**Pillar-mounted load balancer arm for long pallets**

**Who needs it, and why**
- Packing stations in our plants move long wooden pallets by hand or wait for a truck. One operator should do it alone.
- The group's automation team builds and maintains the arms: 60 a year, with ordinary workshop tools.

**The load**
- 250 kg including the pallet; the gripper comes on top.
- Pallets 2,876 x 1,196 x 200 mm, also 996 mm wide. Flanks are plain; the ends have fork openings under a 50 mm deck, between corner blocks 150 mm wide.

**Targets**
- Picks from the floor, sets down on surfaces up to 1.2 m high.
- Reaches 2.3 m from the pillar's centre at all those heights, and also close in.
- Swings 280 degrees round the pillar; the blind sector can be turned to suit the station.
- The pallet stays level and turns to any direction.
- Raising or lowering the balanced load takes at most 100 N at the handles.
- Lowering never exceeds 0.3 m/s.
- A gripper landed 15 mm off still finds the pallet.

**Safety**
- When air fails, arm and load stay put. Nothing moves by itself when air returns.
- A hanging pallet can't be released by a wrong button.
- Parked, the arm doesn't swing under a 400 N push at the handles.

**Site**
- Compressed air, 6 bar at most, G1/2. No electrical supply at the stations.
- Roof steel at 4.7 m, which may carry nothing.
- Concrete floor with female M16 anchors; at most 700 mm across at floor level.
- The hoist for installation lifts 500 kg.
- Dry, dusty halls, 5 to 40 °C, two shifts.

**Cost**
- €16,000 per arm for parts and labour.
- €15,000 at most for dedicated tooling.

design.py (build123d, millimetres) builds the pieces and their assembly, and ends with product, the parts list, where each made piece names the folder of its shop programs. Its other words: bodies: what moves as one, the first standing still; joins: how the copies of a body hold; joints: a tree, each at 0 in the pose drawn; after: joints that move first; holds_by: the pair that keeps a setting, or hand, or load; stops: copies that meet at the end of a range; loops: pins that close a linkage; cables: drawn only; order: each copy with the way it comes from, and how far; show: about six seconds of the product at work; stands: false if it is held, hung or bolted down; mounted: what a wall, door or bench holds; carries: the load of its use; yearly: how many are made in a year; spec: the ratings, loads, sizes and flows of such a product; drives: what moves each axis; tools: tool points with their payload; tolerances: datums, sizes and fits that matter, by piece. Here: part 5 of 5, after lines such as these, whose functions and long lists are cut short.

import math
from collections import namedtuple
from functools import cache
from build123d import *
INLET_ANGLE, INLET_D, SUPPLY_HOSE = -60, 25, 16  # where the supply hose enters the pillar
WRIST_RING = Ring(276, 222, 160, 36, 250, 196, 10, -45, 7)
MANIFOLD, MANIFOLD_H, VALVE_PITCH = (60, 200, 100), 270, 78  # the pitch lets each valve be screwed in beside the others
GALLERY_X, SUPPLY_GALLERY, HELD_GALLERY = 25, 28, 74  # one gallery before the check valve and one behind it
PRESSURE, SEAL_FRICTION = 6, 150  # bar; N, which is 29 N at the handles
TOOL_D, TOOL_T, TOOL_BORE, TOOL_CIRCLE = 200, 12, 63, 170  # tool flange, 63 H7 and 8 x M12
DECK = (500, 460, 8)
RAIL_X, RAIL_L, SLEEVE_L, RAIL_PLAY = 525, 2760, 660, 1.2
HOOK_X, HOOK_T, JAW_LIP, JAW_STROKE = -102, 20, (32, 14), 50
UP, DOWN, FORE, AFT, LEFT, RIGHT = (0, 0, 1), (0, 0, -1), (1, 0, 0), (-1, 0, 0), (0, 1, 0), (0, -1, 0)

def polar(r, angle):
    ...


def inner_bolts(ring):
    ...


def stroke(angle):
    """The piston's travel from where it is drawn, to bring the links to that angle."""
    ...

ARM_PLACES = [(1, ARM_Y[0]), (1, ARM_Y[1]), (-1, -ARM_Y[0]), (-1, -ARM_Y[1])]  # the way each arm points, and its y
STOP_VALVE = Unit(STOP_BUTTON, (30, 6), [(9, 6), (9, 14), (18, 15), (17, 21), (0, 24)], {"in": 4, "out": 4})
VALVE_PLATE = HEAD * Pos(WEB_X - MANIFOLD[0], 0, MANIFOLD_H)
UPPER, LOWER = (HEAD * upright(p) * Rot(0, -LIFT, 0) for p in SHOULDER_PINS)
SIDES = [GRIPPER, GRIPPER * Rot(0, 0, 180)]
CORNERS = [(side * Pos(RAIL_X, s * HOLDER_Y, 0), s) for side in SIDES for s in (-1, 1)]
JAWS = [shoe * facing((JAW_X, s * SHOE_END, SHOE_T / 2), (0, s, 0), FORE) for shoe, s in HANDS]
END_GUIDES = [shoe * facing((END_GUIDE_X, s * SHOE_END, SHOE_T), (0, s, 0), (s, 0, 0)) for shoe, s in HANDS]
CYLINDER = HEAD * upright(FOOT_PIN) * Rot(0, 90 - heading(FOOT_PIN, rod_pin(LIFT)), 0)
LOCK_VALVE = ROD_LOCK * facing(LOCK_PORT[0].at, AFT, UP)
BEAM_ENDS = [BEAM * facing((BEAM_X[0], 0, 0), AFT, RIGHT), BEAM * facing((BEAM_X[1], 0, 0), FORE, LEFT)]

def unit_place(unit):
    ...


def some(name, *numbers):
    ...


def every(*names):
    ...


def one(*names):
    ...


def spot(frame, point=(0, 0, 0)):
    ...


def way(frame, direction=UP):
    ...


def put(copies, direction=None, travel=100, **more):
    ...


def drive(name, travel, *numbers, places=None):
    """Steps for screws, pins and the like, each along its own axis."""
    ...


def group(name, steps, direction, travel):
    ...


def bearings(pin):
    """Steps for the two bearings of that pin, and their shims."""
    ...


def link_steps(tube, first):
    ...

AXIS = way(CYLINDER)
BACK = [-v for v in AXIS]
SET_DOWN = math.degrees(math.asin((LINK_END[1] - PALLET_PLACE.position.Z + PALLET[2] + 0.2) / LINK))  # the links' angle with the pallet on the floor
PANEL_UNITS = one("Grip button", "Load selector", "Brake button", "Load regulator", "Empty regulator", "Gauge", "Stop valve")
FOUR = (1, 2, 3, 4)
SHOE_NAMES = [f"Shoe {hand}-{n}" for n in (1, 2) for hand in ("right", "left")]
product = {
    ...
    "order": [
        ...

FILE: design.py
        put("Pillar grommet-1", (*polar(1, INLET_ANGLE), 0), 40),
        *group("service unit", [put("Filter regulator-1"), *drive("Module nipple", 40), put("Shut-off valve-1", AFT, 60), put("Mist separator-1", FORE, 60), put("Outlet fitting-1", FORE, 40)], RIGHT, 100),
        *drive("Module screw", 90), put("Inlet fitting-1", AFT, 60),
        put(one("Slew outer ring", "Slew inner ring"), UP), *drive("Slew outer screw", 70), put("Slew stop-1", FORE), *drive("Slew stop pin", 70), *drive("Slew buffer", 30),
        *group("base", [put("Base plate-1"), put("Slew dog-1", DOWN), *drive("Dog screw", 60, 1, 2), *drive("Bar dowel", 40), put("Silencer-1", DOWN, 40), put("Exhaust fitting-1", UP, 40)], UP, 120), *drive("Slew inner screw", 70),
        put("Brake hub-1", UP, 150), put("Brake disc-1", UP), *drive("Disc screw", 180, *range(1, 9)),
        put(["Brake caliper-1", *some("Brake pad", 1, 2)], FORE, 200), *drive("Slew caliper screw", 160),
        *group("right side", [put("Side plate right-1"), put("Foot bar-1", RIGHT), *drive("Side plate dowel", 70, 1, 2), *drive("Side plate screw", 60, *range(1, 7))], UP, 200),
        *group("left side", [put("Side plate left-1"), put("Foot bar-2", LEFT), *drive("Side plate dowel", 70, 3, 4), *drive("Side plate screw", 60, *range(7, 13))], UP, 200), *drive("Bar screw", 90),
        *group("lift cylinder", [
            put("Rear cap-1"), put("Cap seal-1", in_place="opened"), put("Buffer-1", AXIS, 40), put("Blocking valve-1", BACK, 60),
            put(one("Cylinder gauge", "Creep valve", "Match valve", "Bleed valve"), way(CYLINDER, AFT), 40),
            put(some("Cylinder lug", 1, 2), BACK, 60), *drive("Lug screw", 100), *bearings(5), put("Barrel-1", AXIS, 60),
            *group("piston and rod", [put("Piston-1"), put("Piston seal-1", in_place="opened"), put("Guide band-1", in_place="opened"), put("Piston stud-1", AXIS, 60), put("Piston rod-1", AXIS, 80)], AXIS, 260),
            *group("gland", [put("Front cap-1"), put("Cap seal-2", in_place="opened"), put("Rod bush-1", AXIS, 70), put("Rod seal-1", AXIS, 30), put("Buffer-2", BACK, 40), put(one("Cushion valve", "Trip valve"), AXIS, 40)], AXIS, 900),
            *drive("Tie rod", 500), *drive("Tie rod washer", 40), *drive("Tie rod nut", 40), put("Rod lock-1", AXIS, 750), *drive("Rod lock screw", 260), put("Lock valve-1", way(LOCK_VALVE), 40),
            *group("rod eye", [put(one("Rod end", "Rod end ball")), put("Lock nut-1", BACK, 60)], AXIS, 60)], UP, 1400),
        put("Pivot pin-5", RIGHT, 330), *drive("Pin washer", 30, 5, 6), *drive("Pin washer screw", 40, 5, 6),
        *group("valves", [put("Valve plate-1"), put(one("Relief valve", "Precision regulator", "Brake valve"), UP, 40), put(one("Gallery plug", "Supply fitting"), RIGHT, 40), put("Branch fitting-1", LEFT, 40),
                          put("Check valve-1", DOWN, 80), put("Supply monitor-1", AFT, 40), put("Front plate-1", FORE), *drive("Valve plate screw", 80), *drive("Standoff", 30)], FORE, 200), *drive("Front plate screw", 50),
        put(every("Frame spacer"), AFT, 500), *drive("Spacer screw", 50),
        *group("lower link", [*link_steps("Lower tube", 3), *bearings(2), *bearings(4)], AXIS, 500), put("Pivot pin-2", RIGHT, 330),
        *group("upper link", [
            *link_steps("Upper tube", 1), *[step for n, hand, side in ((1, "right", RIGHT), (2, "left", LEFT)) for step in group(f"{hand} lever", [put(f"Rod boss-{n}"), put(f"Lever cheek {hand}-1", side, 30)], side, 150)],
            put("Hose guide-1", way(UPPER, DOWN), 60), put("Guide liner-1", way(UPPER, DOWN), 110), *bearings(1), *bearings(3)], way(UPPER), 300),
        put("Pivot pin-1", RIGHT, 330), put("Rod pin-1", RIGHT, 120), put("Circlip-1", in_place="opened"),
        *drive("Pivot cap", 30), *drive("Pivot cap screw", 50),
        *group("forearm", [
            put("Forearm beam-1"), put("Elbow boss-1", UP), put("Wrist boss-1", DOWN), put(["Elbow caliper-1", *every("Elbow pad")], path=[[45, 0, 0], [0, 0, -250]]), *drive("Elbow caliper screw", 40),
            put("Elbow disc-1", AFT, 320), put("Brake hub-2", UP, 200), put(one("Elbow outer ring", "Elbow inner ring"), UP), *drive("Elbow outer screw", 60),
            put("Elbow stop-1", AFT), *drive("Elbow stop pin", 70), *drive("Elbow buffer", 30),
            *group("elbow base", [put("Elbow base-1"), put("Elbow dog-1", DOWN), *drive("Dog screw", 60, 3, 4), *drive("Cheek dowel", 40)], UP, 120), *drive("Elbow inner screw", 60),
            *drive("Disc screw", 300, *range(9, 17)), put(one("Union stator", "Union rotor"), DOWN, 200), *drive("Union screw", 140), put(one("Wrist outer ring", "Wrist inner ring"), DOWN), *drive("Wrist outer screw", 60),
            put("Elbow cheek right-1", RIGHT, 60), put("Elbow cheek left-1", LEFT, 60), *drive("Cheek screw", 50)], FORE, 400),
        put(some("Pivot pin", 3, 4), RIGHT, 330), *drive("Pin washer", 30, *FOUR), *drive("Pin washer screw", 40, *FOUR),
        *group("column", [put("Column tube-1"), put("Column plate-1", UP), put("Tool flange-1", DOWN), put("Column flange-1", UP), *drive("Column screw", 50)], DOWN, 100),
        *[put(f"Wrist inner screw-{n + 1}", path=[[0, 0, -60], [x, y, 0]]) for n, (x, y) in enumerate(inner_bolts(WRIST_RING))],
        *group("gripper deck", [put("Gripper deck-1"), put(some("Arm guide", 1, 3), DOWN), put(some("Arm guide", 2, 4), DOWN), put("Distributor-1", DOWN), *drive("Distributor screw", 60)], DOWN, 100), *drive("Tool screw", 80),

        *[step for n in (1, 2) for step in group(f"rail {n}", [
            put(f"Rail sleeve-{n}"), put(some("Gripper arm", 2 * n - 1, 2 * n), way(SIDES[n - 1], AFT)), put(f"Rail block-{2 * n - 1}", way(SIDES[n - 1], RIGHT)), put(f"Rail block-{2 * n}", way(SIDES[n - 1], LEFT)),
            *[put(copy, UP) for copy in one("Console foot", "Console shelf") if n == 1], put(f"Rail-{n}", LEFT, RAIL_L),
            *[step for k in (2 * n - 1, 2 * n) for step in group(f"rail bolt {k}", [put(f"Rail bolt-{k}"), put(f"Rail nut-{k}", DOWN, 30)], UP, 50)]], way(SIDES[n - 1], FORE), 400)],
        *drive("Arm index screw", 40), *drive("Clamp lever", 50, 5, 6),
        *[put(f"Arm set screw-{n}", path=[[0, 0, 30], [0, math.copysign(DECK[1], y), 0]]) for n, (_, y) in zip(FOUR, ARM_PLACES)],
        *[step for n, (corner, s) in zip(FOUR, CORNERS) for step in group(f"corner {n}", [
            put(SHOE_NAMES[n - 1]), put([f"Jaw cylinder-{n}", f"Jaw piston-{n}"], way(JAWS[n - 1]), 110), *drive("Jaw bush", 40, 2 * n - 1, 2 * n),
            put(f"Jaw fitting-{n}", way(corner, AFT), 30), put(f"Pallet valve-{n}", UP, 60), put(f"Corner holder-{n}", UP), *drive("Shoe screw", 50, 2 * n - 1, 2 * n),
            put(f"Side stop-{n}", way(corner, FORE), 30), *drive("Side stop screw", 30, 2 * n - 1, 2 * n),
            put(f"End guide-{n}", way(END_GUIDES[n - 1]), 30), *drive("End guide screw", 30, 2 * n - 1, 2 * n)], way(corner, (0, s, 0)), 200)],
        *drive("Clamp lever", 50, *FOUR), *drive("Rail pin", 60), *drive("Rail plug", 30), *drive("Rail grommet", 20),
        *group("console", [
            put("Console tray-1"), put("Console side-1", RIGHT, 40), put(some("Cross bar", 1, 2), LEFT, 220), put("Console side-2", LEFT, 40), put("Console grommet-1", UP, 300),
            *[step for n, side in ((1, RIGHT), (2, LEFT)) for step in group(f"handle {n}", [
                put(f"Handle-{n}"), put(f"Handle stay-{n}", side, 30), put(some("Handle post", 3 * n - 2, 3 * n - 1, 3 * n), list(-Vector(side)), 30)], side, 30)],
            put(some("Handle screw", 1, 2, 3), path=[[0, 30, 0], [-200, 0, 30]]), put(some("Handle screw", 4, 5, 6), path=[[0, -30, 0], [-200, 0, 30]]),
            put(PANEL_UNITS, way(unit_place(STOP_VALVE)), 70), *drive("Panel nut", 70, *range(1, 8))], UP, 100),
        *drive("Console screw", 300), put("Console distributor-1", AFT, 120), put("Start valve-1", path=[[0, 0, 40], [-150, 0, 0]]), put("Load valve-1", UP, 300), *drive("Console distributor screw", 300),
        *group("hood", [put("Console hood-1"), put("Hook indicator-1", UP, 40), *drive("Panel nut", 40, 8)], (-1, 0, 1), 100), *drive("Hood screw", 30),
        put("Hatch-1", DOWN, 30), *drive("Hatch screw", 30),
        *[step for n in (1, 2) for step in group(f"end cap {n}", [put(f"End cap-{n}"), *drive("End cap insert", 20, n, n + 2), *drive("End plate", 30, n)], way(BEAM_ENDS[n - 1]), 80)], *drive("End cap screw", 30),
        put("Forearm cover right-1", RIGHT), put("Forearm cover left-1", LEFT), *drive("Forearm cover screw", 30), *drive("Beam screw", 30),
        put("Rear cover-1", AFT, 150), put("Roof-1", (-1, 0, 1), 100), *drive("Rear cover screw", 30), put("Front cover-1", FORE, 150), put("Front panel-1", FORE, 30), *drive("Front panel screw", 30),
        put("Side cover right-1", RIGHT), put("Side cover left-1", LEFT), *drive("Side cover screw", 30), *drive("Skirt screw", 30),
        put(one("Large panel", "Small panel"), RIGHT, 30), put(["Large panel-2", "Small panel-2"], LEFT, 30), *drive("Side panel screw", 30),
        put("Pallet-1", DOWN, 300),
        *[step for n, jaw in zip(FOUR, JAWS) for step in group(f"jaw {n}", [
            put(f"Jaw yoke-{n}"), put(f"Jaw-{n}", way(jaw, AFT), 30), put([f"Jaw pin-{n}", f"Steady pin-{n}"], way(jaw), 110), put(f"Jaw valve-{n}", way(jaw), 40)], way(jaw), 120)], *drive("Jaw screw", 40),
    ],
    "show": [
        {"move": {"stroke": stroke(22)}, "seconds": 0.8},
        {"move": {"slew": 50, "elbow": -60, "wrist": 100}, "seconds": 1.4},
        {"move": {"stroke": stroke(SET_DOWN)}, "seconds": 1.4},
        {"move": {f"jaw {n}": JAW_STROKE for n in FOUR}, "seconds": 0.4},
        {"move": {f"jaw {n}": 0 for n in FOUR}, "seconds": 0.4},
        {"move": {"stroke": stroke(-10)}, "seconds": 0.7},
        {"move": {"slew": 0, "stroke": 0, "elbow": 0, "wrist": 0}, "seconds": 1.4},
    ],
    # Both dowels of an elbow cheek carry the forearm's moment. Their holes are reamed through cheek and base, screwed together with the pivot pins in, before coating; the three stay a set
    "tolerances": {"together": [["Elbow base", cheek] for cheek in ("Elbow cheek right", "Elbow cheek left")]},
    "stands": False,
    "mounted": ["Foot plate-1"],
    "carries": [{"on": some("Jaw", *FOUR), "newtons": 2450}],
    "spec": {
        "grams": 372000 + 420000 + 80000,
        "mates": [["Shut-off valve-1", "G1/2"], ["Tool flange-1", f"PCD {TOOL_CIRCLE}"]],
        "flows": [{"of": "air", "bar": PRESSURE, "in": spot(VALVE_PLATE, (GALLERY_X, 15 - MANIFOLD[1] / 2, SUPPLY_GALLERY)), "out": spot(VALVE_PLATE, (GALLERY_X, MANIFOLD[1] / 2 - 15, HELD_GALLERY)), "bore": 8}],
        "loads": [{"in": "Barrel-1", "bar": PRESSURE}, {"on": "Handle-1", "newtons": 400, "way": AFT}, {"joint": "slew", "newton_metres": 1120}, {"joint": "elbow", "newton_metres": 440}],  # 400 N at the handles
    },
}
